**Background**

Clinics fit people who have lost a leg above the knee, or were born without a full one, with a leg built from modules and aligned on the wearer. They need a modular above-knee prosthesis for daily walking that also takes heavy wearers and never needs charging. The reference order is a left leg.

**Goals**

- Carry a wearer of up to 150 kg.
- Survive a stumble of 3,000 N on the forefoot or heel, 750 N leaned on the ankle of the fully folded leg, and a twist of 50 N m about the shin.
- Last two years at two million steps a year.
- Stay straight when the heel lands, swing through by itself, and stay bent when the wearer sits. The knee must bend at least 100°.
- Stay on the stump through the swing, also when the stump shrinks during the day.
- Let the clinic tilt the socket and the foot by 5° each way, and set the foot's turn.
- Look and feel like a leg under trousers.

**Constraints**

- Mass: 4 kg at most, complete with everything worn.
- The wearer fixes the heights: about 890 mm from the floor to the outer edge of the socket, with the knee at about 530 mm.
- The foot goes into a shoe 290 mm long and 95 mm wide inside, with a 10 mm heel.
- Modules must fit the pyramid adapters and 30 mm tubes that clinics stock.
- Sweat, rain and street dirt reach every part.
- Strength is to be proved to ISO 10328, including its cyclic test.
- Volume: 300 legs a year, each socket to its wearer's own shape.
- Cost aim: 2,000 euros ex works.

The designer's answer:

**What the forefoot does to everything above it**

The hardest regular load is the wearer on the toe. The stiff part of the foot bears on the ground as far as 116 mm ahead of the shin, so 1,500 N gives 174 N m, and the 3,000 N stumble gives 348 N m. That moment runs through the foot, ankle, tube and knee into the socket. The folded leg is the other bad case, because a short linkage turns 750 N at the ankle into many kilonewtons.

The leg must work without charging, and 2,000 euros leaves little room for a hydraulic knee. I therefore want a mechanical knee, swung by the hip and governed by geometry, a spring and friction.

**A knee that won't buckle**

A single pivot is the cheapest knee. At heel strike the load runs from the heel, 62 mm behind the tube, toward a hip about 900 mm up. At knee height it passes 25 mm behind the tube, so a pivot on the tube's line folds. Moving the pivot further back makes the knee hard to bend at push-off. A weight-operated brake would also hold it, but it wears and needs adjusting.

I choose four bars. From the upper front pivot, the upper rear one is at (-23, -15), the lower front at (17, -50) and the lower rear at (-16, -52), x forward and z up. The lines of the links cross 171 mm above the knee and 58 mm behind it. The heel-strike line passes about 45 mm ahead of that point and pushes the knee straight.

Two slim front links lie outside the bodies, and one rear link lies in forks. In a stumble the front links carry 3,000 × 132 / 31.9 = 12.4 kN together. Each axle runs in two bronze bushes, 10 mm in bore and 12 mm long: 52 MPa, or 26 in walking, against a yield of at least 130. The bushes are coned, and a long M6 screw pulls the links against them through three disc springs. This takes up side play as they wear and sets the swing friction, about 0.6 N m a pivot.

The rear pins have their worst moment on the folded leg. There the flexion stop acts only 12 to 16 mm from the upper pin, which sees about 18 kN and 800 MPa in bending. Tempered bar yields at 600 MPa, so pins and axles are hardened to about 50 HRC, where they yield at about 1,300. The front axles, hollow for their screws, see 6,200 × 8.5 / 82 = 643 MPa in the stumble.

**Straight in walking, bent in a chair**

A toe on the rear link presses a piston and coil spring in a housing inside the tube. The spring is 2 mm chrome-silicon wire, 11.5 mm outside, with 29 coils: 79,500 × 2⁴ / (8 × 9.5³ × 29) = 6.4 N/mm. Fitted 14 mm short, it pushes with 90 N. Near straight, the rear link turns five times as fast as the knee, so the toe's 12 mm lever acts as 60 mm and gives 5.4 N m. The front pivots turn 3.4 and 4.4 times as fast, so their friction costs 0.6 × 7.8 = 4.7 N m. The spring wins, narrowly. By 60° I estimate only 0.24 N m, so a seated wearer isn't pushed straight. The wire is shot-peened and preset for four million strokes.

The straight knee lands on a polyurethane ring on an M10 × 1 screw. The ring stands 3 mm proud of the screw's steel nose, so steel meets steel only under heavy load. Turning the screw sets how readily the knee breaks.

**Shin and foot**

The 30 mm tube is 7075-T6 with a 22.2 mm bore. Its section modulus is 1,840 mm³, so walking gives 95 MPa in bending and the stumble 189, against a yield of 500. A 2 mm wall would see about 150 MPa in bending at every step, close to the alloy's fatigue strength. A steel tube with a 2 mm wall would hold, but weighs about 150 g more.

The tube bottoms in the knee's slit neck under an aluminium clamp ring, and in the ankle adapter under a clamp of its own. Slitting each seat costs one M5 screw and lets the foot be turned freely. The slits end in 4 mm holes, because the cyclic test would start a crack at a sharp end. At socket and ankle, a pyramid on a dome of 20 mm radius is held by four M8 set screws, with 7° of tilt each way.

For the foot I weigh a carbon spring, which costs too much, and a hinged ankle, which adds wear and weight. A cushion heel does the job: a phenolic laminate keel, a soft foam wedge behind it, and canvas belting that springs the toe. Foam is poured round all three. In a stumble the keel bends at about 55 MPa, both at the ankle bolt and at its 27 mm neck further forward.

The bolt, washer and dowel that hold the foot are stainless, because plain steel would rust unseen above the sole plug. The stumble pries the keel against the foot pyramid's base about 18 mm ahead of the bolt, and so pulls the bolt with 3,000 × (116 - 18) / 18 = 16.3 kN. An M10 in A4-80 yields at 600 × 58 = 34.8 kN.

**Holding the stump**

A hand-laminated socket is strong but takes hours of skilled work for each wearer. I print it in PA12 straight from the stump's shape, with a 4.5 mm wall, a rolled brim and a seat for the sitting bone. Nylon creeps under bolts, so four steel spacers stand between the anchor and an aluminium pressure plate, and the screws are tight on metal. The anchor is titanium: its 22 cm³ weigh about 100 g, against 170 in steel.

Suction holds the leg. A sock pulled out through a side port draws the stump in, and a one-way valve then closes the port. On a stump about 100 mm across, a 120 N pull, three times the leg's weight, needs 15 kPa. A shrinking stump leaks, so a leather belt with adjustable straps is the second hold.

**Making 300 a year**

Casting tools won't pay back at this volume, so the knee's two bodies, its links, axles and pins, and the adapters are milled and turned from stainless 420 bar and then passivated. That stands rain, though salt sweat can still pit it. Before release these pieces must therefore pass the cyclic test after a salt soak, or change to dearer 17-4 PH. Only the foot and the foam cover, which come in stock sizes, get moulds. Leather and flat pieces are cut without tooling. Screws, disc springs, O-ring, umbrella valve and stocking are bought.

One foam block over the knee would fight the bend. I part the foam there, hollow it behind, and bridge it with a 4 mm stretch sleeve under the stocking. A long opening on the inner side lets a key reach the three clamp screws. There are no cables or hoses, only a cord that ties up the stocking.

**Assembly and service**

Bushes go into both knee bodies, then the stop, the rear link with its pins, and the front links with their axles. The spring housing screws in from below before the tube goes on, so preload is set with the tube off. Anchor and plate are bedded in epoxy, which with sealant under the screws' heads closes the socket floor; the end pad lifts out over the screws. The leg is aligned on the wearer without its cover; then the foot comes off, the cover goes on, and foot and belt follow. The foam is only tacked, and peels off for service.

**Check against the brief**

- 150 kg and the 3,000 N stumble: the tube, front bushes, front axles and knee pins hold on paper. The foot's bolt holds the stumble on paper too, but not yet the years of steps: without preload, each step swings its thread by 8,150 / 58 = 141 MPa, and threads endure about 100. Its preload, and what creep in the keel takes from it, must be worked out before release. The bolt, the adapters, clamps and keel are to be tested, and the printed socket above all.
- 750 N on the folded leg: the hardened upper rear pin bears its 800 MPa on paper. The flexion stop, with about 30 kN on a land of 4 × 15 mm, is to be tested.
- 50 N m of twist, and ISO 10328: to be tested.
- Two years: to be tested, the spring first.
- Straight at heel strike: met by geometry, for a load that runs toward the hip and a knee that has swung fully straight. Swing and sitting: to be tested on wearers. A quarter turn too much on a friction screw can beat the spring, and beyond about 45° the shank's weight and the stretched sleeve must start the return.
- 100° of bend: the linkage gives 120°. Cover and socket may stop it sooner, so to be tested.
- Staying on: two independent holds; to be tested.
- Tilt of 5°: met, 7° at both ends. Foot's turn: met, all round.
- Look and feel: missed in part. The cover is soft and leg-shaped, but the inner opening shows the skeleton and lets dirt in.
- Mass: I estimate just under 4 kg, with almost no margin; to be weighed.
- Heights: met, about 890 mm and 532 mm.
- Shoe: met, 283 mm long and 89 wide, with a 9 mm heel rise.
- Stock adapters and tubes: the tube seats are bored 30 mm, and the pyramid is 16 mm wide on its dome of 20 mm radius; to be tried with the makes that clinics stock.
- Sweat, rain and dirt: to be tested. Most pieces are stainless, bronze, aluminium or plastic, but the 420 can pit even when passivated, the greased assist spring can rust, and the open pivots need cleaning and grease.
- Cost and volume: not costed. Prices and machine hours for 300 legs a year are to be worked out before release. The passive knee, bar stock, cushion-heel foot and printed socket serve it.

**Still to do**

The model that follows lacks these changes. All three hold up its release.

1. A knee left short of straight can fold under the heel. The friction screws must be made so that they can't be overtightened, and the assist spring must push harder; its force, life and push on a seated wearer are to be worked out.
2. The assist spring must be 17-7 PH wire, and sized anew for it. That wire is about 5% softer, so a spring of the present size would give only 5.1 N m against the 4.7 of friction.
3. A stretch panel must close the cover's opening without being drawn into the links, leave the valve free and peel back for the key. Its drag adds to what the spring must overcome, and its weight to a mass with almost no margin, so as much must come off other pieces.

design.py (build123d, millimetres) builds the pieces and their assembly, and ends with product, the parts list, where each made piece names the folder of its shop programs. Its other words: bodies: what moves as one, the first standing still; joins: how the copies of a body hold; joints: a tree, each at 0 in the pose drawn; holds_by: the pair that keeps a setting, or hand, or load; lifted: off the floor for this move; stops: copies that meet at the end of a range; loops: pins that close a linkage; followers: pushed along until they touch; springs: their two ends; cables: drawn only; order: each copy with the way it comes from, and how far; show: about six seconds of the product at work; stands: false if it is held, hung or bolted down; mounted: what a wall, door or bench holds; slings: cloth or cord fast to two bodies; bends: pressed aside as the other moves; limbs: a latch, tab or flap that bends as part of its piece; carries: the load of its use; yearly: how many are made in a year; spec: the ratings, loads, sizes and flows of such a product; tools: tool points with their payload. Part 1 of 2:

FILE: design.py
"""Modular above-knee prosthesis: socket, four-bar knee, tube, cushion-heel foot, foam cover and waist belt.

Left leg. z runs up the tube, x toward the toe, y along the knee's pins.
"""

import cmath
import functools
import math

from build123d import *


# ---- Heights over the floor
KNEE_Z = 532  # upper front pivot, and centre of the knee's dome
ANKLE_Z = 94  # centre of the foot's dome
FOOT_TOP = 96

# ---- Common to many pieces
USER_KG = 150  # the heaviest wearer
USER_NEWTONS = 10 * USER_KG
STUMBLE_NEWTONS = 2 * USER_NEWTONS  # also a step off a kerb
LEAD = 0.5  # chamfers that lead a piece in
SMALL_LEAD = 0.3
THREAD_LEAD = 1  # the same on a thread
FINE_LEAD = 0.7  # and on a fine thread
GLUE_GAP = 0.1
PRINT_PLAY = 0.3
PAST = 50  # reaches past any piece of the knee
SUNK_HEAD = 2.24  # a countersunk head, in screw diameters

# ---- Modular pyramid and receiver: the standard prosthetic adapter face, from the dome's centre
DOME_R = 20
DOME_TOP = 16.5
PYRAMID_W = 16
PYRAMID_TOP = 26
PYRAMID_CORNER = 4
PYRAMID_ROOT = 2.5  # the radius that its neck runs out in
FLANK = 14  # degrees that the flanks are undercut
RECEIVER_BOTTOM = 12
CAVITY_W = 22.5  # the square room that the pyramid tilts in
CAVITY_R = 5
RECEIVER_LOW_D = 37.5
RECEIVER_HIGH_D = 39
RECEIVER_HIGH = 24
ALIGN_D = 8
ALIGN_PITCH = 1.25
ALIGN_LENGTH = 12
ALIGN_Z = 22.6  # where the set screws meet the flanks
ALIGN_RANGE = 7  # degrees of tilt each way
BACKED_OFF = 940  # degrees that the set screws are undone to free it

# ---- Socket anchor: M36 x 1.5, and four M6 on the standard 36 mm square
ANCHOR_THREAD = 36
ANCHOR_PITCH = 1.5
ANCHOR_Z = 26
ANCHOR_D = 43
ANCHOR_RING = 10
RECEIVER_BORE = 28.5
RECEIVER_STEP = 28
RELIEF_D = 33.6
RELIEF_W = 3
FLANGE_D = 62
FLANGE_T = 9
RECEIVER_TOP = ANCHOR_Z + ANCHOR_RING + FLANGE_T
SCREW_SQUARE = 36
SOCKET_SCREW = 6
SOCKET_CLEAR = 6.6
SPACER_D = 10
SPACER_LENGTH = 8
ANCHOR_LUG_X = -25

# ---- Clamp lugs, each with an M5 screw across a slit
LUG_W = 14
LUG_R = 5
LUG_X = -21
LUG_CORNER = 2
LUG_ROOT = 3.5
CLAMP_SCREW = 5
CLAMP_CLEAR = 5.5
CLAMP_LENGTH = 14
SLIT = 1.5
SLIT_SAW = 50  # diameter of the saw
SLIT_THROUGH = 6  # how far it goes into the bore
SLIT_HOLE = 4  # ends a slit, so that no crack starts there
SLIT_HOLE_PAST = 17.5  # from where the saw's arbor stops
JAW_H = ANCHOR_RING - SLIT  # the anchor's jaws, under the cut that frees them from its flange

# ---- Knee linkage, as (x, z) from the upper front pivot
UF = (0, 0)  # upper front
UR = (-23, -15)  # upper rear
LF = (17, -50)  # lower front
LR = (-16, -52)  # lower rear
FLEXION = 120  # the full bend
SWING = 60  # the bend of a stride
BODY_W = 30
FORK_W = 16
BOSS_R = 9
BODY_EDGE = 1.5
SIDE_GAP = 0.5  # between body and front link
LINK_T = 6.5
LINK_BOSS_R = 8.5
LINK_W = 10
LINK_BLEND = 12
LINK_EDGE = 2
LINK_SEAT = 5  # depth of the axle in the link
LINK_NECK = 13
LINK_LENGTH = math.dist(UF, LF)
AXLE_D = 10
AXLE_BORE = 6.4
AXLE_FLOAT = 0.3  # under the outer link, which slides on it as the bushes wear
AXLE_LENGTH = BODY_W + 2 * (SIDE_GAP + LINK_SEAT) - AXLE_FLOAT
AXLE_PRESS = 0.03  # its interference in the inner link
AXLE_PLAY = 0.02  # in the outer link
RUNNING = 0.04  # play, taken off the shaft
CONE_BUSH_D = 12
CONE_D = 15
CONE_ANGLE = 30
CONE_BUSH_LENGTH = 12
CONE_DEPTH = (CONE_D - CONE_BUSH_D) / 2 / math.tan(math.radians(CONE_ANGLE))
FRICTION_SCREW = 6
FRICTION_LENGTH = 55
# Three disc springs in series under each lock nut give 340 N, and 0.6 N m on the pivot; a quarter turn adds 230 N
DISCS = 3
DISC_D = 12.5
DISC_BORE = 6.2
DISC_T = 0.7
DISC_FREE = 1
DISC_FITTED = DISC_FREE - 0.11
PIN_D = 10
PIN_FLAT = 4  # from the axis
PIN_FLAT_W = 8
PIN_SCREW = 5
PIN_SCREW_LENGTH = 5
PIN_BUSH_D = 12
PIN_BUSH_LENGTH = 7.4
PRESS = 0.04  # interference of a bush
CONE_LENGTH = CONE_DEPTH - PRESS / 2 / math.tan(math.radians(CONE_ANGLE))
CLOSES = 0.03  # what its bore loses as it is pressed in
REAR_LINK_W = 15
REAR_FOOT_R = 8.5
HUMP_AT = 12  # the flexion stop, along the rear link
HUMP_OUT = 10.5  # and behind it
HUMP_LAND = 5
HUMP_R = 4
WAIST_AT = 28
WAIST_OUT = 23
WAIST_R = 15
TOE = (-4, -42)  # centre of the cam that works the piston
TOE_R = 8
TOE_TIP = (2.4, -43.7)
TOE_TIP_R = 1.5
UNDER_TOE = (-4.6, -53.3)
UNDER_TOE_R = 3.3
INSTEP_Z = -37
INSTEP_R = 5

# ---- Upper body and knee cap
TURRET_D = 34  # under the dome
SHOULDER_Z = 4
HUB_R = 10  # round the front pivot
NOSE_W = 22
NOSE_X = 17.5
NOSE_FRONT = 10
NOSE_BACK = -1
NOSE_BOTTOM = -36
NOSE_CORNER = 2
NOSE_HOLLOW = 6
BACK_X = -12
THROAT_Z = -22.5
BRIDGE_Z = -21
CHIN_Z = -11
CHIN_R = 3
CHEEK = (-9, -25)
CHEEK_R = 4
CAP_TOP = 9
CAP_FRONT = 21.5
CAP_BOTTOM = -39
CAP_R = 16
CAP_EDGE = 6
CAP_GAP = 0.4
CAP_CORNER = 5
CAP_ROOM_R = 10.5
CAP_FLOOR_X = 10  # clear of the rear link's toe
CAP_CLEAR = 4.5
CAP_SCREW = 4
CAP_SCREW_Z = -4
CAP_SCREW_LENGTH = 10
CAP_TAP = 7.5
CAP_CORE = 3.3
CAP_DRILL = 9.5

# ---- Extension stop, M10 x 1 with a 4 mm hexagon
STOP_Z = -29
STOP_D = 10
STOP_PITCH = 1
STOP_LENGTH = 25.5  # from the face of the bumper
STOP_KEY = 4
STOP_HEX = 4.06  # across the flats, as broached
STOP_HEX_DEPTH = 5
STOP_DRILL = 7
STOP_NOSE_D = 6
STOP_COLLAR = 2
STOP_RELIEF_D = 8.5
STOP_RELIEF_W = 1.5
BUMPER_D = 15
BUMPER_LENGTH = 9.5
BUMPER_BORE = 5.8
BUMPER_PROUD = 3  # of the screw's nose
BUMPER_PRESSED = 0.1  # by the assist spring
STOP_FACE = UR[0] + BOSS_R
LOCK_X = (NOSE_BACK + NOSE_FRONT) / 2
LOCK_D = 4
LOCK_PITCH = 0.7
LOCK_LENGTH = 4
LOCK_TIP_D = 2.5
LOCK_TIP = 1.5

# ---- Lower body, from the upper front pivot
BEAD_D = 36
BEAD_TOP = -70
BEAD_BOTTOM = -79
FLARE_D = 61
FLARE_TOP = -55
LOWER_TOP = -40
NECK_D = 34
NECK_BOTTOM = -114
KNEE_SEAT = -84
NECK_SLIT_END = -110  # where the saw's arbor stops
FORK_FLOOR = -66
FORK_FRONT = 9
FORK_END_R = 5
COVE_R = 8
SADDLE = (0.5, -28)  # centre of the hollow between the lower pivots
SADDLE_R = 18
RING_D = 38
RING_H = 17
RING_BORE = NECK_D + RUNNING
RING_LUG_X = -22.5

# ---- Extension assist, in a housing with an M16 x 1 spigot
PISTON_D = 12
PISTON_PLAY = 0.1
PISTON_LENGTH = 34
PISTON_LEAD = 1.2
PISTON_TOP = TOE[1] - TOE_R
HOUSING_THREAD = 16
HOUSING_PITCH = 1
HOUSING_D = 18.5
HOUSING_FLATS = 16
HOUSING_FLAT_LENGTH = 8
HOUSING_RELIEF_D = 14.5
HOUSING_RELIEF_W = 2
HOUSING_TOP = -68
HOUSING_FLOOR = -179
HOUSING_BOTTOM = -191
VENT_D = 3
VENT_Z = -120
SPRING_D = 11.5
SPRING_WIRE = 2
SPRING_COILS = 29
SPRING_FITTED = 88
SPRING_FREE = 102  # after presetting
SEAT_D = 11.6
SEAT_T = 4
PRELOAD_D = 8
PRELOAD_LENGTH = 25

# ---- Tube, the standard 30 mm pylon, and its ankle adapter (from the foot's dome)
TUBE_D = 30
TUBE_BORE = 22.225  # 7/8 inch, a heavy wall: 100 MPa with the wearer on the forefoot
TUBE_SEAT_R = 1  # in the corner of each seat, and the tube's chamfer
TUBE_PLAY = 0.05
ADAPTER_D = 34.5
ADAPTER_BAND_D = 35.5
ADAPTER_WAIST = 28
ADAPTER_TOP = 57
ANKLE_SEAT = 31
ADAPTER_SLIT_END = 53  # where the saw's arbor stops
TUBE_LENGTH = KNEE_Z + KNEE_SEAT - ANKLE_Z - ANKLE_SEAT

# ---- Foot pyramid and its M10 bolt
BASE_Z = FOOT_TOP - ANKLE_Z
BASE_D = 44
BASE_T = 4
SPIGOT_D = 18
SPIGOT_PLAY = 0.1
SPIGOT_LENGTH = 12
SPIGOT_SEAT = 13
BOLT_WASHER_D = 25
BOLT_WASHER_T = 4
BOLT_D = 10
BOLT_LENGTH = 45
BOLT_CLEAR = 11
BOLT_TAP = 17.5
BOLT_CORE = 8.5
BOLT_DRILL = 20
DOWEL_D = 4
DOWEL_LENGTH = 12
DOWEL_X = 15
DOWEL_IN = 4
DOWEL_DRILL = 3.969  # 5/32 inch, tight in the keel

# ---- Foot: sections fan out from the ankle to the toe. Instep x, z; sole x, z; inner y; outer y; widest line; fullness above, below
FOOT_ROWS = (
    (51, FOOT_TOP, -61, FOOT_TOP, -37, 37, 0.5, 2.15, 2.15),
    (56, 89, -69, 69, -37, 37, 0.48, 2.15, 2.3),
    (62, 83, -77, 41, -37, 37, 0.45, 2.15, 2.5),
    (69, 77, -78, 19, -37, 37, 0.42, 2.15, 2.7),
    (75, 71, -62, 9, -37, 37, 0.39, 2.15, 2.9),
    (82, 65, -25, 9, -37, 38, 0.37, 2.15, 3),
    (90, 58, 18, 11, -37, 39, 0.36, 2.15, 3),
    (101, 49, 60, 7, -40, 41, 0.36, 2.15, 3),
    (118, 39, 98, 0, -46, 42, 0.36, 2.2, 3.1),
    (141, 31, 134, 0, -47, 41, 0.38, 2.3, 3.1),
    (169, 26, 168, 1, -43, 33, 0.42, 2.4, 3),
    (191, 20, 192, 3, -33, 20, 0.45, 2.4, 2.7),
    (202, 15, 202, 6, -20, 8, 0.5, 2.3, 2.3),
    (205, 12, 205, 8, -10, 3, 0.5, 2.1, 2.1),
)
KEEL_W = 40
KEEL_HEEL = 56
KEEL_SOLE = 13
KEEL_NOSE = 122
# The keel and the heel wedge from the side, as the discs (x, z, radius) that their edges run round
KEEL_DISCS = ((31, FOOT_TOP, 0), (-34, FOOT_TOP, 0), (-26, KEEL_HEEL + 8, 8), (14, KEEL_HEEL - 12, -12), (56, KEEL_SOLE + 20, 20), (KEEL_NOSE - 6, KEEL_SOLE + 6, 6), (83, 88, -43))
WEDGE_DISCS = ((34, KEEL_HEEL + 8, 0), (-44, KEEL_HEEL, 8), (-51, 27, 8), (34, 45, 0))
WEDGE_W = 52
TOE_BEND = 20  # degrees that the toe gives at push-off
BELTING_T = 4
BELTING_W = 40
BELTING_FROM = 76
BELTING_TO = 178
BELTING_CORNER = 8
BELTING_SCREWS = ((84, -10), (84, 10), (95, 0), (106, -10), (106, 10))
BELTING_SCREW = 3
BELTING_SCREW_LENGTH = 12
BELTING_CLEAR = 3.4
BELTING_CORE = 2.5
BELTING_TAP = 9
BELTING_DRILL = 10.5
BOLT_WELL = 26
PLUG_D = 27
PLUG_Z = 12
PLUG_T = 10
PLATE_T = 3
PLATE_INSET = 4
PLATE_BORE = BASE_D + 0.4

# ---- Socket, as rows of z, rear x, front x, half width
SOCKET_Z = KNEE_Z + ANCHOR_Z + ANCHOR_RING
SOCKET_ROWS = ((SOCKET_Z, -34, 34, 34), (573, -38, 37, 37), (589, -44, 42, 42), (612, -50, 45, 46), (680, -59, 56, 55), (760, -73, 72, 67), (830, -85, 87, 77), (920, -101, 106, 88))
PRESSURE_T = 4.76  # 3/16 inch plate
FLOOR_Z = SOCKET_Z + FLANGE_T + SPACER_LENGTH + PRESSURE_T
WELL_D = 68  # takes the pressure plate and the end pad
PRESSURE_D = WELL_D - 2 * PRINT_PLAY
PAD_T = 16
PAD_DISH = 7
PAD_RIM = 1.5
PAD_D = WELL_D + 0.6  # a push fit
DISH_R = ((PAD_D / 2 - PAD_RIM) ** 2 + PAD_DISH**2) / (2 * PAD_DISH)
SOCKET_SCREW_LENGTH = 20
# The stump's room, in the same rows: a cupped end, a wall of 4.5, then a rolled brim of 9 that widens at the back to an ischial seat of 25
STUMP_ROWS = ((FLOOR_Z + PAD_T, -35, 35, 35), (614, -42, 39.5, 40.5), (630, -47.5, 43, 44), (680, -54.5, 51.5, 50.5), (750, -66, 65.5, 61), (785, -67, 72.5, 65), (810, -60, 77, 65.5), (835, -60, 80, 68.5), (870, -78, 85.5, 73), (920, -90, 96, 79))
FULLNESS = 2.15  # 2 is an ellipse
OPEN_SIDE = 29  # the way that the cover's opening faces, from -y toward +x
BRIM = ((-125, 845), (-84, 829), (-54, 821), (-24, 832), (3, 851), (30, 866), (57, 877), (85, 879), (130, 872))  # the trim line as (across, z), seen from the open side
BRIM_RISE = 10  # degrees, toward the outside of the thigh
BRIM_EDGE = 2
BRIM_ROLL = 5  # its inner edge
PORT_AT = (-1, 0, 637)
PORT_TURN = -10
PORT_TILT = 8
PORT_OUT = 57  # from the axis to the face of the ring, whose other end is flush with the inside
PORT_BOSS_D = 44
PORT_FAIRING_D = 66
PORT_FAIRING_H = 20
PORT_FUNNEL = 30  # degrees that the wall opens behind the ring
PORT_RING_D = 39
PORT_FLANGE = 1.5
PORT_LENGTH = 12
PORT_MOUTH = 32
PORT_MOUTH_DEPTH = 5.5
PORT_SEAT = PORT_RING_D + 2 * PRINT_PLAY
PORT_EDGE = 1.5
VALVE_THREAD = 28
VALVE_PITCH = 1
VALVE_D = 31.8
VALVE_HEAD = 4
SEAL_BORE = 29
SEAL_CORD = 1.5
SEAL_GROOVE_D = 29.4  # squeezes the cord by 13%
SEAL_GROOVE_W = 2
VALVE_SPIGOT = PORT_LENGTH - PORT_MOUTH_DEPTH
VALVE_RELIEF_D = 26.4
VALVE_RELIEF_W = 2
GRIP_D = 30  # over the wing that finger and thumb turn it by
GRIP_H = 12
GRIP_T = 5
GRIP_HUB = 15
GRIP_BLEND = 4
GRIP_EDGE = 3
GRIP_BORE = 11
VALVE_VENT_D = 1.2
VALVE_VENT_CIRCLE = 7.2
UMBRELLA_D = 10
UMBRELLA_STEM = 2.5
BULB_ROOM = 4.5
BULB_H = 2
VALVE_WEB = 2.5
UMBRELLA_Z = BULB_H + VALVE_WEB - VALVE_SPIGOT

# ---- Cover: rows as for the socket; the opening as z, rear x, front x
COVER_ROWS = ((FOOT_TOP, -61, 51, 37), (120, -54, 49, 36), (150, -47, 48, 35), (195, -42, 45, 35), (250, -43, 48, 39), (310, -49, 55, 47), (365, -54, 60, 53), (420, -51, 68, 52), (465, -43, 77, 51), (500, -42, 89, 52), (528, -42, 94, 53), (560, -45, 91, 54), (610, -56, 82, 57), (680, -65, 84, 64), (760, -79, 90, 74), (858, -97, 99, 85))
HOLLOW_ROWS = ((90, -30, 22, 24), (152, -29, 21, 22), (175, -15, 15, 15), (395, -15, 15, 15), (417, -28, 21, 22), (450, -26, 22, 23), (478, -29, 34, 38), (515, -34, 29, 38), (545, -34, 28, 36), (580, -36, 30, 34))
OPENING = ((104, -32, 24), (152, -31, 23), (178, -18, 19), (392, -18, 19), (417, -30, 23), (450, -28, 25), (480, -32, 39), (515, -36, 34), (555, -37, 32), (572, -39, 38), (590, -46, 47), (612, -54, 50), (632, -61, 51))
OPENING_SILL = 117
OPENING_TOP = (900, 69)  # z, front x
COVER_DROP = 14  # under the brim
STOCKING_T = 0.6
# A foam sleeve, let into the thigh and shin foams and cemented at both ends, carries the cover unbroken over the knee
SLEEVE_T = 4
SLEEVE_BOTTOM = 420
SLEEVE_TOP = 632
# Under it the foam is parted (x, height over the parting): eased in front, where the sleeve slides, and hollowed behind, where it folds
PARTING_Z = KNEE_Z - 42
PARTING_GAP = 1
THIGH_WEDGE = ((96, 28), (80, 8), (64, 0), (18, 0), (-22, 62), (-22, 95), (-6, SLEEVE_TOP - PARTING_Z - PARTING_GAP / 2))
SHIN_WEDGE = ((90, -20), (64, 0), (5, 0), (-72, -72))

# ---- Suspension. A strap is a row of (straight run, fold angle, inner radius, skew of the fold), and ends with a run
STRAP_T = 1.5
STRAP_W = 20
NARROW_W = 15
BELT_T = 3
BELT_W = 45
BUCKLE_T = 1.9
BUCKLE_BAR = 5
BUCKLE_SLOT = 5
BUCKLE_PLAY = 2
BUCKLE_CORNER = 3
WEAVE = 55  # degrees of a fold in a buckle
STUD_D = 3
STUD_H = 2.5
STUD_HOLES = (-30, -15, 0, 15, 30)  # along the strap from the stud
RIVET_D = 3
BURR_T = 0.5  # the washer under a rivet's head
RIVET_SPACING = 18
MOUNT_TURN = 45
MOUNT_R = 92
MOUNT_Z = 870
MOUNT_LEAN = 9
MOUNT_T = 4.5
MOUNT_W = 24
MOUNT_H = 12
RIVET_CLEAR = 3.2
RIVET_RECESS = 6
RIVET_WELL = 14
RIVET_SEAT = 3.5  # from the mount's face, so that the inner heads lie sunk in the wall
MOUNT_HOLES = ((0, 7, -4), (0, 7, 4))
HANGER_FALL = ((15, -152, 6, 8), (11, -21, 120, -20), (88, 43, 12, 10))
HANGER_TAIL = ((3, 20, 3), (28, 18, 20), (18, -14, 80), (15,))
BILLET_TAIL = ((3, 24, 3), (20, -20, 20), (34,))
BUCKLE_LEAD = 4
SLIDER_AT = 128
SLIDER_SLOT = 7
SLIDER_TAIL = 45
LAP_GAP = 0.1  # where a strap lies on itself
CHAPE_FOLD = 38
CHAPE_R = 10
CHAPE_FREE = 14
CHAPE_LEG = 42
BELT_CORNERS = ((-117, 0, 92), (25, 0, 15), (60, -244, 200), (37, -322, 47), (-68, -380, 25))  # x, z and radius, in the plane of its loop
BELT_END = 190
BELT_GAP = 70
FRONT_STRAP_AT = 162
FRONT_FALL = ((48, 79, 18, 37), (46, 64, 23, -25), (65, 109, 30, -8), (69, 93, 34, 8))
REAR_EYE = ((12, -15, 3), (10.4, 195, STRAP_T))  # sewn shut round the slider's last bar
REAR_FALL = ((15, -189, 15, 35), (88, -157, 32, -29), (45, -92, 28), (36,))  # behind the leg
CORD_D = 1.5
CORD = ((92, -36, 850), (95, -25, 838), (97, -10, 824), (96, 5, 805), (92, 22, 788), (86, 35, 772), (79, 55, 770), (71, 96, 778))  # the stocking's tie
KNOT_D = 4
KNOT = ((84, 39, 769), (82, 44, 768))


# ---------------------------------------------------------------- Linkage


def linkage(flexion):
    """Degrees that the front links and the rear link turn against the shank at this flexion."""
    uf, ur, lf, lr = (complex(*p) for p in (UF, UR, LF, LR))
    arm = (ur - uf) * cmath.rect(1, math.radians(flexion))
    span, front, rear = lr - arm - lf, abs(uf - lf), abs(ur - lr)
    opening = math.acos((front**2 + abs(span) ** 2 - rear**2) / (2 * front * abs(span)))
    top = lf + cmath.rect(front, cmath.phase(span) - opening)
    return math.degrees(cmath.phase((top - lf) / (uf - lf))), math.degrees(cmath.phase((top + arm - lr) / (ur - lr)))


def rear_pivot_angle(flexion):
    """Degrees that the upper rear pivot turns at this flexion."""
    return flexion - linkage(flexion)[1]


REAR_LINK_WAY = math.degrees(math.atan2(LR[1] - UR[1], LR[0] - UR[0]))
FOLDED_WAY = REAR_LINK_WAY - rear_pivot_angle(FLEXION)
# Degrees that the rear pivot turns back, squeezing the bumper, before the link meets the nose of the stop screw
NOSE_EDGE = complex(BOSS_R + BUMPER_PROUD - BUMPER_PRESSED, STOP_Z - UR[1] - STOP_NOSE_D / 2 + LEAD)
OVER_TRAVEL = round(math.degrees(cmath.phase(NOSE_EDGE) + math.acos(BOSS_R / abs(NOSE_EDGE))), 1)
FLANK_AT_SCREW = PYRAMID_W / 2 - (PYRAMID_TOP - ALIGN_Z) * math.tan(math.radians(FLANK))


def from_rear_pivot(way, along, back):
    """A point along the rear link and behind its centre line, with the link pointing that way."""
    p = complex(*UR) + complex(along, -back) * cmath.rect(1, math.radians(way))
    return p.real, p.imag


def dome_r(z):
    return math.sqrt(DOME_R**2 - z**2)


# ---------------------------------------------------------------- Outlines, skins and straps


def round_discs(*discs):
    """A face whose edge runs anticlockwise round discs (x, y, radius). A negative radius is a hollow, 0 a corner."""
    spans = []
    for (ax, ay, ar), (bx, by, br) in zip(discs, discs[1:] + discs[:1]):
        way = math.atan2(by - ay, bx - ax) - math.acos((ar - br) / math.hypot(bx - ax, by - ay))
        out = Vector(math.cos(way), math.sin(way))
        spans.append((Vector(ax, ay) + out * ar, Vector(bx, by) + out * br))
    edges = []
    for (a, b), (c, _) in zip(spans, spans[1:] + spans[:1]):
        edges.append(Edge.make_line(a, b))
        if (c - b).length > 1e-6:
            edges.append(Edge.make_tangent_arc(b, b - a, c))
    return Face(Wire(edges))


def half_section(*points):
    """The face that a turned piece is revolved from: points (radius, z); a third number is the radius of the arc that leads there."""
    with BuildSketch(Plane.XZ) as section:
        with BuildLine():
            for a, b in zip(points, points[1:] + points[:1]):
                if len(b) == 3:
                    RadiusArc(a[:2], b[:2], b[2])
                else:
                    Line(a[:2], b)
        make_face()
    return section.sketch


def even(rows, count):
    """Rows at even steps, on curves that pass through the given ones and never overshoot them."""
    steps = [max(abs(v - u) for u, v in zip(a, b)) for a, b in zip(rows, rows[1:])]
    rates = [[(v - u) / h for u, v in zip(a, b)] for a, b, h in zip(rows, rows[1:], steps)]
    slopes = [rates[0], *([2 * p * q / (p + q) if p * q > 0 else 0 for p, q in zip(a, b)] for a, b in zip(rates, rates[1:])), rates[-1]]
    out = []
    for i in range(count):
        s, k = i * sum(steps) / (count - 1), 0
        while k < len(steps) - 1 and s > steps[k]:
            s, k = s - steps[k], k + 1
        t, h = s / steps[k], steps[k]
        out.append([(1 + 2 * t) * (1 - t) ** 2 * a + t * (1 - t) ** 2 * h * p + t * t * (3 - 2 * t) * b + t * t * (t - 1) * h * q for a, b, p, q in zip(rows[k], rows[k + 1], slopes[k], slopes[k + 1])])
    return out


def oval(ax, az, bx, bz, y0, y1, widest, full_a, full_b):
    """A closed section from a to b, y0 to y1 wide. Fullness 2 is an ellipse, 4 nearly square."""
    points = []
    for turn in range(45, 405, 15):
        c, s = -math.sin(math.radians(turn)), math.cos(math.radians(turn))
        full = full_a if c > 0 else full_b
        reach = (abs(c) ** full + abs(s) ** full) ** (-1 / full)
        k = widest + (1 - widest if c > 0 else widest) * c * reach
        points.append(Vector(bx + (ax - bx) * k, (y1 if s > 0 else -y0) * s * reach, bz + (az - bz) * k))
    return Wire([Edge.make_spline(points, periodic=True, parameters=list(range(len(points) + 1)))])


def level_oval(z, rear, front, half, inset=0):
    return oval(front - inset, z, rear + inset, z, inset - half, half - inset, 0.5, FULLNESS, FULLNESS)


@functools.cache
def limb(rows, count, inset=0):
    """A smooth solid through level rows."""
    return Solid.make_loft([level_oval(*row, inset) for row in even(rows, count)])


def stump_room():
    """The inside of the socket; its widest line stays over the knee."""
    return Solid.make_loft([oval(front, z, rear, z, -half, half, rear / (rear - front), FULLNESS, FULLNESS) for z, rear, front, half in even(STUMP_ROWS, 40)])


@functools.cache
def foot_skin():
    return Solid.make_loft([oval(*row) for row in even(FOOT_ROWS, 36)])


def above_brim(drop=0):
    """All that lies over the socket's trim line, which rises toward the outside of the thigh."""
    rise, reach = math.tan(math.radians(BRIM_RISE)), 200
    line = Edge.make_spline([Vector(s, -reach, z - drop - reach * rise) for s, z in BRIM])
    corners = [line @ 1, line @ 1 + Vector(0, 0, reach), line @ 0 + Vector(0, 0, reach), line @ 0]
    face = Face(Wire([line, *(Edge.make_line(a, b) for a, b in zip(corners, corners[1:]))]))
    return Solid.extrude(face, Vector(0, 2 * reach, 2 * reach * rise)).rotate(Axis.Z, OPEN_SIDE)


@functools.cache
def cover_opening():
    """The long opening on the inside of the leg; its front wall flares toward the open side."""
    rows, outlines = even(OPENING, 70), []
    for depth in (0, 130):
        draft, flare = depth * math.tan(math.radians(2)), depth * math.tan(math.radians(OPEN_SIDE))
        rear = [Vector(x - draft, -depth, z - draft) for z, x, _ in rows]
        front = [Vector(x + flare, -depth, z - draft) for z, _, x in rows if z >= OPENING_SILL]
        top = Vector(OPENING_TOP[1] + flare, -depth, OPENING_TOP[0])
        edges = [Edge.make_spline(front[::-1]), Edge.make_line(front[0], rear[0]), Edge.make_spline(rear)]
        corners = [rear[-1], rear[-1] + Vector(-70, 0, 12), Vector(-120, -depth, top.Z), top, front[-1]]
        outlines.append(Wire(edges + [Edge.make_line(a, b) for a, b in zip(corners, corners[1:])]))
    return Solid.make_loft(outlines, ruled=True)


def fold(thick, angle, radius, skew=0, part=1):
    """The move of a strap's middle plane through a fold, or through a part of it."""
    middle = math.copysign(radius + thick / 2, angle)
    drift = math.radians(angle) * middle * math.tan(math.radians(skew))
    return Rot(0, 0, -skew) * Pos(0, drift * part, middle) * Rot(0, -angle * part, 0) * Pos(0, 0, -middle) * Rot(0, 0, skew)


def flats(path, thick=STRAP_T):
    """Where each straight run of a strap begins."""
    places = [Location()]
    for run, *bend in path[:-1]:
        places.append(places[-1] * Pos(run, 0, 0) * fold(thick, *bend))
    return places


def strap(path, width, thick, holes):
    """A strap as it hangs. holes: (number of the run, along it, across it)."""

    def section(place, skew):
        lean = width / 2 * math.tan(math.radians(skew))
        return Wire.make_polygon([(place * Pos(lean * y, y * width / 2, z * thick / 2)).position for y, z in ((-1, -1), (1, -1), (1, 1), (-1, 1))])

    lengths, skew, places = [], 0, flats(path, thick)
    for place, (run, *bend) in zip(places, path):
        start, end, skew = section(place, skew), place * Pos(run, 0, 0), bend[2] if len(bend) == 3 else 0
        lengths.append(Solid.make_loft([start, section(end, skew)], ruled=True))
        if bend:
            lengths.append(Solid.make_loft([section(end * fold(thick, *bend[:2], skew, i / 8), skew) for i in range(9)]))
    with BuildPart() as part:
        add(lengths)
        for run, along, across in holes:
            with Locations(places[run] * Pos(along, across, 0)):
                Cylinder(RIVET_D / 2, thick + 1, mode=Mode.SUBTRACT)
    return part.part


def crossing(slot):
    """The slanted run of a strap that changes sides through a slot, and the width of the slot that is left over."""
    middle, turn = 1.5 * STRAP_T, math.radians(WEAVE)
    between = (BUCKLE_T + STRAP_T - 2 * middle * (1 - math.cos(turn))) / math.sin(turn)
    return between, slot - 2 * middle * math.sin(turn) - between * math.cos(turn)


def weave(lead):
    """A strap's way through a buckle: lead up to its first bar, down through one slot, under the stud's bar, up through the next."""
    between, spare = crossing(BUCKLE_SLOT)
    return (lead + BUCKLE_BAR + spare / 2, -WEAVE, STRAP_T), (between, WEAVE, STRAP_T), (BUCKLE_BAR + spare, WEAVE, STRAP_T), (between, -WEAVE, STRAP_T)


def ladder_lock(lead):
    """A strap's way round the slider's middle bar and back under the first, where its own pull nips the tail."""
    between, spare = crossing(SLIDER_SLOT)
    turn = (lead + 2 * BUCKLE_BAR + SLIDER_SLOT, 180, (BUCKLE_T + STRAP_T + LAP_GAP) / 2)
    return turn, (BUCKLE_BAR + spare / 2, WEAVE, STRAP_T), (between, -WEAVE, STRAP_T), (SLIDER_TAIL,)


def fold_length(thick, angle, radius, skew=0):
    return math.radians(abs(angle)) * (radius + thick / 2) / math.cos(math.radians(skew))


def stud_holes(path, run):
    """The row of holes that sets a strap's length; that run lies under the stud."""
    starts = [0]
    for length, *bend in path[:-1]:
        starts.append(starts[-1] + length + fold_length(STRAP_T, *bend))
    places = [starts[run] + path[run][0] / 2 + step for step in STUD_HOLES]
    return tuple((i, place - start, 0) for place in places for i, start in enumerate(starts) if 0 < place - start < path[i][0])


def belt_path():
    """The belt from its buckle end, round the corners (x, z, radius) of its loop, to its billet end."""
    first, last = complex(*BELT_CORNERS[0][:2]), complex(*BELT_CORNERS[-1][:2])
    down = (last - first) / abs(last - first)
    points = [first + down * BELT_END, *(complex(x, z) for x, z, _ in BELT_CORNERS), first + down * (BELT_END + BELT_GAP)]
    path, used = [], 0
    for a, b, c, (_, _, radius) in zip(points, points[1:], points[2:], BELT_CORNERS):
        turn = cmath.phase((c - b) / (b - a))
        tangent = (radius + BELT_T / 2) * abs(math.tan(turn / 2))
        path.append((abs(b - a) - used - tangent, math.degrees(turn), radius))
        used = tangent
    return (*path, (abs(points[-1] - points[-2]) - used,))


LAST_BAR = 3 * (BUCKLE_BAR + BUCKLE_SLOT)
LAYER = (BELT_T + STRAP_T) / 2
HANGER_PATH = (*HANGER_FALL, *weave(BUCKLE_LEAD), *HANGER_TAIL)
CHAPE_PATH = ((CHAPE_LEG, CHAPE_FOLD, CHAPE_R + LAYER), (CHAPE_FREE, 180, BELT_T / 2), (CHAPE_FREE, -CHAPE_FOLD, CHAPE_R - LAYER), (CHAPE_LEG,))
BELT_CHAPE_PATH = ((CHAPE_LEG + CHAPE_FREE, 180, BELT_T / 2), (CHAPE_LEG + CHAPE_FREE,))
BILLET_LEAD = CHAPE_LEG + BELT_GAP - CHAPE_FREE - LAST_BAR
BILLET_PATH = (*weave(BILLET_LEAD), *BILLET_TAIL)
FRONT_PATH = (*FRONT_FALL, *ladder_lock(SLIDER_AT))
REAR_PATH = (*REAR_EYE, *REAR_FALL)
BELT_PATH = belt_path()
RIVETS_ALONG = (CHAPE_LEG / 2 - RIVET_SPACING / 2, CHAPE_LEG / 2 + RIVET_SPACING / 2)
CHAPE_HOLES = tuple((run, along, 0) for run in (0, 3) for along in RIVETS_ALONG)
BELT_CHAPE_HOLES = tuple((run, along + run * CHAPE_FREE, 0) for run in (0, 1) for along in RIVETS_ALONG)
END_HOLES = tuple((0, along, 0) for along in RIVETS_ALONG)
HANGER_HOLES = (*MOUNT_HOLES, *stud_holes(HANGER_PATH, len(HANGER_FALL) + 2))
BILLET_HOLES = (*END_HOLES, *stud_holes(BILLET_PATH, 2))
BELT_HOLES = (
    *END_HOLES,
    *((1, BELT_PATH[1][0] / 2, side * RIVET_SPACING / 2) for side in (-1, 1)),
    *((2, FRONT_STRAP_AT, side * RIVET_SPACING / 2) for side in (-1, 1)),
    *((5, BELT_PATH[5][0] - along, 0) for along in RIVETS_ALONG),
)

# ---------------------------------------------------------------- Places that pieces share

PORT = Pos(PORT_AT) * Rot(0, 0, PORT_TURN) * Rot(90 + PORT_TILT, 0, 0) * Pos(0, 0, PORT_OUT)
MOUNT = Rot(0, 0, MOUNT_TURN) * Pos(MOUNT_R, 0, MOUNT_Z) * Rot(0, MOUNT_LEAN - 90, 0)
ALIGN_TIPS = [Rot(0, 0, 90 * i) * Pos(FLANK_AT_SCREW, 0, ALIGN_Z) * Rot(0, 90 + FLANK, 0) for i in range(4)]
HANGER = MOUNT * Pos(-MOUNT_HOLES[0][1], 0, -STRAP_T / 2)
HANGER_BUCKLE = HANGER * flats(HANGER_PATH)[3] * Pos(BUCKLE_LEAD, 0, -STRAP_T / 2 - BUCKLE_T)
WRAP = Pos(LAST_BAR, 0, BUCKLE_T - BELT_T - STRAP_T / 2) * Rot(0, 0, 180)
HANGER_CHAPE = HANGER_BUCKLE * WRAP * (flats(CHAPE_PATH)[1] * Pos(CHAPE_FREE, 0, 0)).inverse()
BELT_RUNS = flats(BELT_PATH, BELT_T)
BELT = HANGER_CHAPE * Pos(CHAPE_LEG / 2, 0, LAYER) * Rot(0, 0, 90) * (BELT_RUNS[1] * Pos(BELT_PATH[1][0] / 2, 0, 0)).inverse()
BELT_BUCKLE = BELT * Pos(-CHAPE_FREE - LAST_BAR, 0, BELT_T / 2 - BUCKLE_T)
BELT_CHAPE = BELT_BUCKLE * WRAP * Pos(-CHAPE_LEG - CHAPE_FREE, 0, 0)
BILLET = BELT * Pos(-BELT_GAP - CHAPE_LEG, 0, LAYER)
FRONT_STRAP = BELT * BELT_RUNS[2] * Pos(FRONT_STRAP_AT, CHAPE_LEG / 2, LAYER) * Rot(0, 0, -90)
SLIDER = FRONT_STRAP * flats(FRONT_PATH)[4] * Pos(SLIDER_AT, 0, 1.5 * STRAP_T + LAP_GAP)
REAR_STRAP = SLIDER * Pos(2 * (BUCKLE_BAR + SLIDER_SLOT), 0, -STRAP_T / 2) * flats(REAR_PATH)[2].inverse()
ON_BELT = [BELT * BELT_RUNS[run] * Pos(along, across, BELT_T / 2 + STRAP_T) for run, along, across in BELT_HOLES]
SOCKET_SCREWS = [(x * SCREW_SQUARE / 2, y * SCREW_SQUARE / 2) for x, y in ((1, 1), (-1, 1), (-1, -1), (1, -1))]


def on_side(pivot, side, y):
    """A place on a pivot, y from the middle, whose z points out of that side (-1 inner, 1 outer)."""
    return Location(Plane((pivot[0], side * y, pivot[1]), x_dir=(1, 0, 0), z_dir=(0, side, 0)))


def behind(pivot):
    """A place on a rear pivot whose z points out of the rear link's back."""
    return Pos(pivot[0], 0, pivot[1]) * Rot(0, 180 - REAR_LINK_WAY, 0)


def clamp_hole(x, z):
    """Clearance on the inner side of a slit, thread on the outer."""
    with BuildPart() as hole:
        with Locations(on_side((x, z), -1, 0)):
            Cylinder(CLAMP_SCREW / 2, LUG_W)
            Cylinder(CLAMP_CLEAR / 2, LUG_W / 2, align=(Align.CENTER, Align.CENTER, Align.MIN))
    return hole.part


def lug_outline(diameter, x):
    """A ring's outline with a clamp lug at the rear."""
    root_y = LUG_W / 2 + LUG_ROOT
    root_x, end, y = -math.sqrt((diameter / 2 + LUG_ROOT) ** 2 - root_y**2) - 0.01, x - LUG_R + LUG_CORNER, LUG_W / 2 - LUG_CORNER
    return round_discs((0, 0, diameter / 2), (root_x, root_y, -LUG_ROOT), (end, y, LUG_CORNER), (end, -y, LUG_CORNER), (root_x, -root_y, -LUG_ROOT))


def sawn_slit(end, way):
    """The cut of a slitting saw through the rear wall of a tube clamp: its arbor comes from the mouth (way 1: the top) to z = end."""
    with BuildPart() as cut:
        with BuildSketch(Plane.XZ):
            with Locations((SLIT_THROUGH - (TUBE_D + SLIT_SAW) / 2, end + way * SLIT_SAW / 2)):
                SlotCenterToCenter(SLIT_SAW, SLIT_SAW, rotation=90)
        extrude(amount=SLIT / 2, both=True)
        with Locations(Pos(-TUBE_D / 2, 0, end - way * SLIT_HOLE_PAST) * Rot(0, 90, 0)):
            Cylinder(SLIT_HOLE / 2, TUBE_D / 2)
    return cut.part


def pyramid():
    """With the top of the dome that it stands on."""
    narrower = (PYRAMID_TOP - DOME_TOP) * math.tan(math.radians(FLANK))
    with BuildPart() as part:
        with BuildSketch(Plane.XY.offset(DOME_TOP)):
            RectangleRounded(PYRAMID_W - 2 * narrower, PYRAMID_W - 2 * narrower, PYRAMID_CORNER - narrower)
        with BuildSketch(Plane.XY.offset(PYRAMID_TOP)):
            RectangleRounded(PYRAMID_W, PYRAMID_W, PYRAMID_CORNER)
        loft(ruled=True)
        with Locations((0, 0, DOME_TOP)):
            Cylinder(dome_r(DOME_TOP) - SMALL_LEAD, 1, align=(Align.CENTER, Align.CENTER, Align.MAX))
        fillet(part.faces().filter_by(Axis.Z).sort_by(Axis.Z)[1].inner_wires()[0].edges(), PYRAMID_ROOT)
    return part.part


# The receiver's half section, from its bore over the hollow seat to the top of its skirt
SEAT = (
    (CAVITY_W / 2 - LEAD, dome_r(CAVITY_W / 2 - LEAD)),
    (dome_r(RECEIVER_BOTTOM), RECEIVER_BOTTOM, DOME_R),
    (RECEIVER_LOW_D / 2 - LEAD, RECEIVER_BOTTOM),
    (RECEIVER_LOW_D / 2, RECEIVER_BOTTOM + LEAD),
    (RECEIVER_HIGH_D / 2, RECEIVER_HIGH),
)


def pyramid_room():
    """The square cavity of a receiver, and the holes of its four set screws."""
    with BuildPart() as holes:
        with BuildSketch():
            RectangleRounded(CAVITY_W, CAVITY_W, CAVITY_R)
        extrude(amount=PAST)
        with Locations(*(tip * Pos(0, 0, 3) for tip in ALIGN_TIPS)):
            Cylinder(ALIGN_D / 2, ALIGN_LENGTH, align=(Align.CENTER, Align.CENTER, Align.MIN))
    return holes.part


def pivot_bores(front, rear):
    """Reamed seats of a knee body: coned for the front bushes, plain for the rear ones."""
    half = BODY_W / 2
    with BuildPart() as bores:
        with Locations(on_side(front, 1, 0)):
            Cylinder(CONE_BUSH_D / 2, BODY_W)
        with Locations(*(on_side(front, side, half - CONE_DEPTH / 2) for side in (-1, 1))):
            Cone(CONE_BUSH_D / 2, CONE_D / 2, CONE_DEPTH)
        with Locations(on_side(rear, 1, 0)):
            Cylinder(PIN_BUSH_D / 2, BODY_W)
        with Locations(*(on_side(rear, side, half - SMALL_LEAD / 2) for side in (-1, 1))):
            Cone(PIN_BUSH_D / 2, PIN_BUSH_D / 2 + SMALL_LEAD, SMALL_LEAD)
    return bores.part


def sleeve(outside, bore, length, lead):
    """A plain round piece on z = 0, its outer edges chamfered."""
    with BuildPart() as part:
        Cylinder(outside / 2, length, align=(Align.CENTER, Align.CENTER, Align.MIN))
        if lead:
            chamfer(part.edges().filter_by(GeomType.CIRCLE), lead)
        if bore:
            Hole(bore / 2)
    return part.part


# ---------------------------------------------------------------- Socket


def make_socket():
    below, funnel = (Align.CENTER, Align.CENTER, Align.MAX), PORT_LENGTH * math.tan(math.radians(PORT_FUNNEL))
    with BuildPart() as socket:
        add(limb(SOCKET_ROWS, 36))
        with Locations(PORT * Pos(0, 0, -PORT_FLANGE)):
            Cone(PORT_FAIRING_D / 2, PORT_BOSS_D / 2, PORT_FAIRING_H, align=below)
        add(stump_room(), mode=Mode.SUBTRACT)
        add(above_brim(), mode=Mode.SUBTRACT)
        fillet(socket.faces().sort_by(Axis.Z)[-1].inner_wires()[0].edges(), BRIM_ROLL)
        fillet(socket.faces().filter_by(GeomType.EXTRUSION)[0].outer_wire().edges(), BRIM_EDGE)
        with Locations(PORT):
            Hole(PORT_SEAT / 2, PORT_LENGTH)
        with Locations(PORT * Pos(0, 0, -PORT_LENGTH)):
            Cone(PORT_SEAT / 2 + funnel, PORT_SEAT / 2, PORT_LENGTH, align=below, mode=Mode.SUBTRACT)
        with BuildSketch(MOUNT):
            SlotOverall(MOUNT_W, MOUNT_H, rotation=90)
        extrude(amount=MOUNT_T)
        with Locations(*(MOUNT * Pos(0, across, RIVET_SEAT + RIVET_WELL) for _, _, across in MOUNT_HOLES)):
            CounterBoreHole(RIVET_CLEAR / 2, RIVET_RECESS / 2, RIVET_WELL, RIVET_SEAT + RIVET_WELL + 1)
        with Locations((0, 0, SOCKET_Z)):
            Hole(FLANGE_D / 2 + PRINT_PLAY, FLANGE_T)
        with Locations((0, 0, FLOOR_Z + PAD_T + LEAD)):
            Cylinder(WELL_D / 2, PRESSURE_T + PAD_T + LEAD, align=below, mode=Mode.SUBTRACT)
        with Locations(*((x, y, FLOOR_Z - PRESSURE_T) for x, y in SOCKET_SCREWS)):
            Cylinder((SPACER_D + PRINT_PLAY) / 2, SPACER_LENGTH, align=below, mode=Mode.SUBTRACT)
    return socket.part


def make_pressure_plate():
    with BuildPart() as plate:
        add(sleeve(PRESSURE_D, 0, PRESSURE_T, 0))
        with Locations(*((x, y, PRESSURE_T) for x, y in SOCKET_SCREWS)):
            CounterSinkHole(SOCKET_CLEAR / 2, SUNK_HEAD * SOCKET_SCREW / 2, counter_sink_angle=90)
    return plate.part


def make_spacer():
    """Stands between anchor and pressure plate, so that the screws are tight on metal and the nylon has no preload to creep under."""
    return sleeve(SPACER_D, SOCKET_CLEAR, SPACER_LENGTH, 0)


def make_end_pad():
    """Closed-cell foam, dished to the end of the stump. It lifts out, for washing and to reach the screws."""
    with BuildPart() as pad:
        revolve(half_section((0, 0), (PAD_D / 2, 0), (PAD_D / 2, PAD_T), (PAD_D / 2 - PAD_RIM, PAD_T), (0, PAD_T - PAD_DISH, DISH_R)))
    return pad.part


def make_port_ring():
    rim, body, mouth, thread = PORT_BOSS_D / 2, PORT_RING_D / 2, PORT_MOUTH / 2, VALVE_THREAD / 2
    with BuildPart() as ring:
        revolve(half_section(
            (thread, -PORT_LENGTH), (body - LEAD, -PORT_LENGTH), (body, LEAD - PORT_LENGTH), (body, -PORT_FLANGE), (rim, -PORT_FLANGE), (rim, -LEAD), (rim - LEAD, 0),
            (mouth + PORT_EDGE, 0), (mouth, -PORT_EDGE), (mouth, -PORT_MOUTH_DEPTH), (thread, -PORT_MOUTH_DEPTH),
        ))
    return ring.part


def wing_outline():
    """The valve's grip from above: a wing across a hub."""
    hub, side, end = GRIP_HUB / 2, GRIP_T / 2 + GRIP_BLEND, VALVE_D / 2 + GRIP_T
    along = math.sqrt((hub + GRIP_BLEND) ** 2 - side**2) + 0.01
    half = ((0, 0, hub), (side, along, -GRIP_BLEND), (GRIP_T / 2, end, 0), (-GRIP_T / 2, end, 0), (-side, along, -GRIP_BLEND))
    return round_discs(*half, *((-x, -y, r) for x, y, r in half))

def make_valve():
    """Closes the port; z = 0 is the shoulder that it is screwed down on. Its inner face is flush with the ring."""
    thread, relief, head, grip, top = VALVE_THREAD / 2, VALVE_RELIEF_D / 2, VALVE_D / 2, GRIP_D / 2, VALVE_HEAD + GRIP_H
    groove, land = SEAL_GROOVE_D / 2, (VALVE_HEAD - SEAL_GROOVE_W) / 2
    with BuildPart() as valve:
        revolve(half_section((0, VALVE_HEAD), (grip, VALVE_HEAD), (grip, top - GRIP_EDGE), (grip - GRIP_EDGE, top, -GRIP_EDGE), (0, top)))
        extrude(wing_outline(), top, mode=Mode.INTERSECT)
        revolve(half_section(
            (0, -VALVE_SPIGOT), (thread - FINE_LEAD, -VALVE_SPIGOT), (thread, FINE_LEAD - VALVE_SPIGOT), (thread, -VALVE_RELIEF_W), (relief, -VALVE_RELIEF_W), (relief, 0),
            (head, 0), (head, land), (groove, land), (groove, VALVE_HEAD - land), (head, VALVE_HEAD - land), (head, VALVE_HEAD), (0, VALVE_HEAD),
        ))
        with Locations((0, 0, top)):
            CounterBoreHole(UMBRELLA_STEM / 2, GRIP_BORE / 2, top - UMBRELLA_Z)
        with Locations((0, 0, -VALVE_SPIGOT)):
            Hole(BULB_ROOM / 2, BULB_H)
        with PolarLocations(VALVE_VENT_CIRCLE / 2, 4):
            Hole(VALVE_VENT_D / 2)
    return valve.part


def make_anchor():
    """Its unslit flange is screwed under the socket. The rear half of the ring is sawn free of it, as two jaws that the clamp screw shuts on the receiver's thread."""
    rear = (Align.MAX, Align.CENTER, Align.MIN)
    with BuildPart() as anchor:
        extrude(lug_outline(ANCHOR_D, ANCHOR_LUG_X), ANCHOR_RING)
        Box(FLANGE_D, SLIT, ANCHOR_RING, align=rear, mode=Mode.SUBTRACT)
        with Locations((0, 0, JAW_H)):
            Box(FLANGE_D, FLANGE_D, SLIT, align=rear, mode=Mode.SUBTRACT)
        with BuildSketch(Plane.XY.offset(ANCHOR_RING)):
            Circle(FLANGE_D / 2)
            with Locations(*SOCKET_SCREWS):
                Circle(SOCKET_SCREW / 2, mode=Mode.SUBTRACT)
        extrude(amount=FLANGE_T)
        Hole(ANCHOR_THREAD / 2)
        add(clamp_hole(ANCHOR_LUG_X, JAW_H / 2), mode=Mode.SUBTRACT)
    return anchor.part


def make_receiver():
    thread, relief, bore = ANCHOR_THREAD / 2, RELIEF_D / 2, RECEIVER_BORE / 2
    with BuildPart() as receiver:
        revolve(half_section(*SEAT, (RECEIVER_HIGH_D / 2, ANCHOR_Z), (relief, ANCHOR_Z), (relief, ANCHOR_Z + RELIEF_W), (thread, ANCHOR_Z + RELIEF_W), (thread, RECEIVER_TOP - THREAD_LEAD), (thread - THREAD_LEAD, RECEIVER_TOP), (bore, RECEIVER_TOP), (bore, RECEIVER_STEP), (SEAT[0][0], RECEIVER_STEP)))
        add(pyramid_room(), mode=Mode.SUBTRACT)
    return receiver.part


# ---------------------------------------------------------------- Knee


def upper_outline():
    """The upper body from the side; its top is cut off at the shoulder."""
    corner, hollow, top = NOSE_CORNER, NOSE_HOLLOW, SHOULDER_Z + BOSS_R
    return round_discs(
        (NOSE_X, top, 0), (BACK_X, top, 0), (*UR, BOSS_R), (NOSE_BACK - hollow, THROAT_Z, -hollow), (NOSE_BACK + corner, NOSE_BOTTOM + corner, corner),
        (NOSE_FRONT - corner, NOSE_BOTTOM + corner, corner), (NOSE_FRONT + hollow, BRIDGE_Z, -hollow), (NOSE_X - CHIN_R, CHIN_Z, CHIN_R),
    )


def hub_outline():
    """Where the upper body keeps its full width; the knee cap covers the rest."""
    return round_discs((HUB_R, PAST, 0), (-PAST, PAST, 0), (-PAST, -PAST, 0), (-PAST / 2, -PAST, 0), (*CHEEK, -CHEEK_R - CAP_GAP), (*UF, HUB_R))


def make_upper_body():
    turret = TURRET_D / 2
    with BuildPart() as body:
        extrude(Plane.XZ * upper_outline(), BODY_W / 2, both=True)
        fillet([edge for face in body.faces().filter_by(Axis.Y) for edge in face.edges()], BODY_EDGE)
        split(bisect_by=Plane.XY.offset(SHOULDER_Z), keep=Keep.BOTTOM)
        revolve(half_section((0, SHOULDER_Z), (turret, SHOULDER_Z), (turret, dome_r(turret)), (dome_r(DOME_TOP), DOME_TOP, -DOME_R), (0, DOME_TOP)))
        with BuildPart(mode=Mode.INTERSECT):
            extrude(Plane.XZ * hub_outline(), BODY_W / 2, both=True)
            Box(2 * PAST, NOSE_W, 2 * PAST)
        add(pyramid())
        # The fork's floor is the flexion stop
        with BuildSketch(Plane.XZ):
            Polygon(*(from_rear_pivot(FOLDED_WAY, along, back) for along, back in ((PAST, HUMP_OUT), (PAST, -PAST), (-FORK_W, -PAST), (-FORK_W, HUMP_OUT))), align=None)
        extrude(amount=FORK_W / 2, both=True, mode=Mode.SUBTRACT)
        add(pivot_bores(UF, UR), mode=Mode.SUBTRACT)
        with Locations(Pos(NOSE_FRONT, 0, STOP_Z) * Rot(0, 90, 0)):
            Hole(STOP_D / 2, NOSE_FRONT - NOSE_BACK + 1)
        with Locations(on_side((LOCK_X, STOP_Z), -1, NOSE_W / 2)):
            Hole(LOCK_D / 2, NOSE_W / 2)
        with Locations(Pos(NOSE_X, 0, CAP_SCREW_Z) * Rot(0, 90, 0)):
            Hole(CAP_SCREW / 2, CAP_TAP)
            Hole(CAP_CORE / 2, CAP_DRILL)
    return body.part


def make_knee_cap():
    """Covers the nose of the upper body, and with it the stop screw."""
    inside, nose = NOSE_BOTTOM - CAP_GAP, (CAP_FRONT - CAP_R, CAP_BOTTOM + CAP_R, CAP_R)
    side = round_discs(
        (CAP_FRONT + 1 - CAP_CORNER, CAP_TOP - CAP_CORNER, CAP_CORNER), (HUB_R + CAP_GAP, CAP_TOP, 0), (*UF, -HUB_R - CAP_GAP), (*CHEEK, CHEEK_R),
        (CHEEK[0] - CHEEK_R + CAP_CORNER, CAP_BOTTOM - 1 + CAP_CORNER, CAP_CORNER), (CAP_FRONT + 1, CAP_BOTTOM - 1, 0),
    )
    room = round_discs((NOSE_X, PAST, 0), (-PAST, PAST, 0), (-PAST, inside, 0), (NOSE_X - CAP_ROOM_R, inside + CAP_ROOM_R, CAP_ROOM_R))
    with BuildPart() as cap:
        extrude(Plane.XZ * round_discs((CAP_FRONT, PAST, 0), (-PAST, PAST, 0), (-PAST, CAP_BOTTOM, 0), nose), BODY_W / 2, both=True)
        fillet([edge for face in cap.faces().filter_by(Axis.Y) for edge in face.edges() if edge.center().X > 1 - PAST and edge.center().Z < PAST - 1], CAP_EDGE)
        extrude(Plane.XZ * side, BODY_W, both=True, mode=Mode.INTERSECT)
        extrude(Plane.XZ * room, NOSE_W / 2 + PRINT_PLAY, both=True, mode=Mode.SUBTRACT)
        with Locations((CAP_FLOOR_X, 0, CAP_BOTTOM)):
            Box(PAST, NOSE_W + 2 * PRINT_PLAY, CAP_R, align=(Align.MAX, Align.CENTER, Align.CENTER), mode=Mode.SUBTRACT)
        with Locations(Pos(CAP_FRONT, 0, CAP_SCREW_Z) * Rot(0, 90, 0)):
            CounterSinkHole(CAP_CLEAR / 2, SUNK_HEAD * CAP_SCREW / 2, CAP_SCREW_LENGTH, 90)
    return cap.part


def make_stop_screw():
    """Its collar backs the bumper, whose face is z = 0. The rear link meets its nose only under more than the wearer's weight."""
    nose, collar, relief, thread, back = STOP_NOSE_D / 2, BUMPER_D / 2, STOP_RELIEF_D / 2, STOP_D / 2, BUMPER_LENGTH + STOP_COLLAR
    with BuildPart() as screw:
        revolve(half_section(
            (0, BUMPER_PROUD), (nose - LEAD, BUMPER_PROUD), (nose, BUMPER_PROUD + LEAD), (nose, BUMPER_LENGTH), (collar, BUMPER_LENGTH), (collar, back), (relief, back),
            (relief, back + STOP_RELIEF_W), (thread, back + STOP_RELIEF_W), (thread, STOP_LENGTH - FINE_LEAD), (thread - FINE_LEAD, STOP_LENGTH), (0, STOP_LENGTH),
        ))
        with Locations((0, 0, STOP_LENGTH)):
            Hole(STOP_KEY / 2, STOP_DRILL)
        with BuildSketch(Plane.XY.offset(STOP_LENGTH)):
            RegularPolygon(STOP_HEX / 2, 6, major_radius=False)
        extrude(amount=-STOP_HEX_DEPTH, mode=Mode.SUBTRACT)
    return screw.part


def make_bumper():
    """A ring of lossy polyurethane, 95 Shore A, across the rear link's whole face. It takes about 4 J of the swing before steel meets steel, and is free to swell."""
    return sleeve(BUMPER_D, BUMPER_BORE, BUMPER_LENGTH, LEAD)


def front_link_outline():
    y = LINK_W / 2 + LINK_BLEND
    return round_discs((0, 0, LINK_BOSS_R), (LINK_NECK, -y, -LINK_BLEND), (LINK_LENGTH - LINK_NECK, -y, -LINK_BLEND), (LINK_LENGTH, 0, LINK_BOSS_R), (LINK_LENGTH - LINK_NECK, y, -LINK_BLEND), (LINK_NECK, y, -LINK_BLEND))


def make_front_link():
    """z = 0 is the face toward the knee."""
    with BuildPart() as link:
        extrude(front_link_outline(), LINK_T)
        fillet(link.faces().sort_by(Axis.Z)[-1].edges(), LINK_EDGE)
        with Locations(*(Pos(x, 0, 0) * Rot(180, 0, 0) for x in (0, LINK_LENGTH))):
            CounterSinkHole(AXLE_D / 2, AXLE_D / 2 + SMALL_LEAD, LINK_SEAT, 90)
            Hole(AXLE_BORE / 2)
    return link.part


def rear_link_outline():
    """Its hump is the flexion stop, its flat front the extension stop, and its toe works the piston."""
    hump = [(*from_rear_pivot(REAR_LINK_WAY, along, HUMP_OUT - HUMP_R), HUMP_R) for along in (HUMP_AT, HUMP_AT + HUMP_LAND)]
    waist, foot = from_rear_pivot(REAR_LINK_WAY, WAIST_AT, WAIST_OUT), from_rear_pivot(REAR_LINK_WAY, math.dist(UR, LR), BOSS_R - REAR_FOOT_R)
    return round_discs((*UR, BOSS_R), *hump, (*waist, -WAIST_R), (*foot, REAR_FOOT_R), (*UNDER_TOE, -UNDER_TOE_R), (*TOE, TOE_R), (*TOE_TIP, TOE_TIP_R), (STOP_FACE + INSTEP_R, INSTEP_Z, -INSTEP_R))


def make_rear_link():
    with BuildPart() as link:
        extrude(Plane.XZ * rear_link_outline(), REAR_LINK_W / 2, both=True)
        for pivot in (UR, LR):
            with Locations(*(on_side(pivot, side, REAR_LINK_W / 2) for side in (-1, 1))):
                CounterSinkHole(PIN_D / 2, PIN_D / 2 + SMALL_LEAD, REAR_LINK_W, 90)
            with Locations(behind(pivot)):
                Cylinder(PIN_SCREW / 2, BOSS_R + 2, align=(Align.CENTER, Align.CENTER, Align.MIN), mode=Mode.SUBTRACT)
    return link.part


def lower_outline():
    """The lower body from the side; it runs out into the turned neck."""
    x, end = BEAD_D / 2 + SMALL_LEAD, NECK_BOTTOM - PAST
    return round_discs((*LF, BOSS_R), (*SADDLE, -SADDLE_R), (*LR, BOSS_R), (-x - COVE_R, BEAD_TOP, -COVE_R), (-x, end, 0), (x, end, 0), (x + COVE_R, BEAD_TOP, -COVE_R))
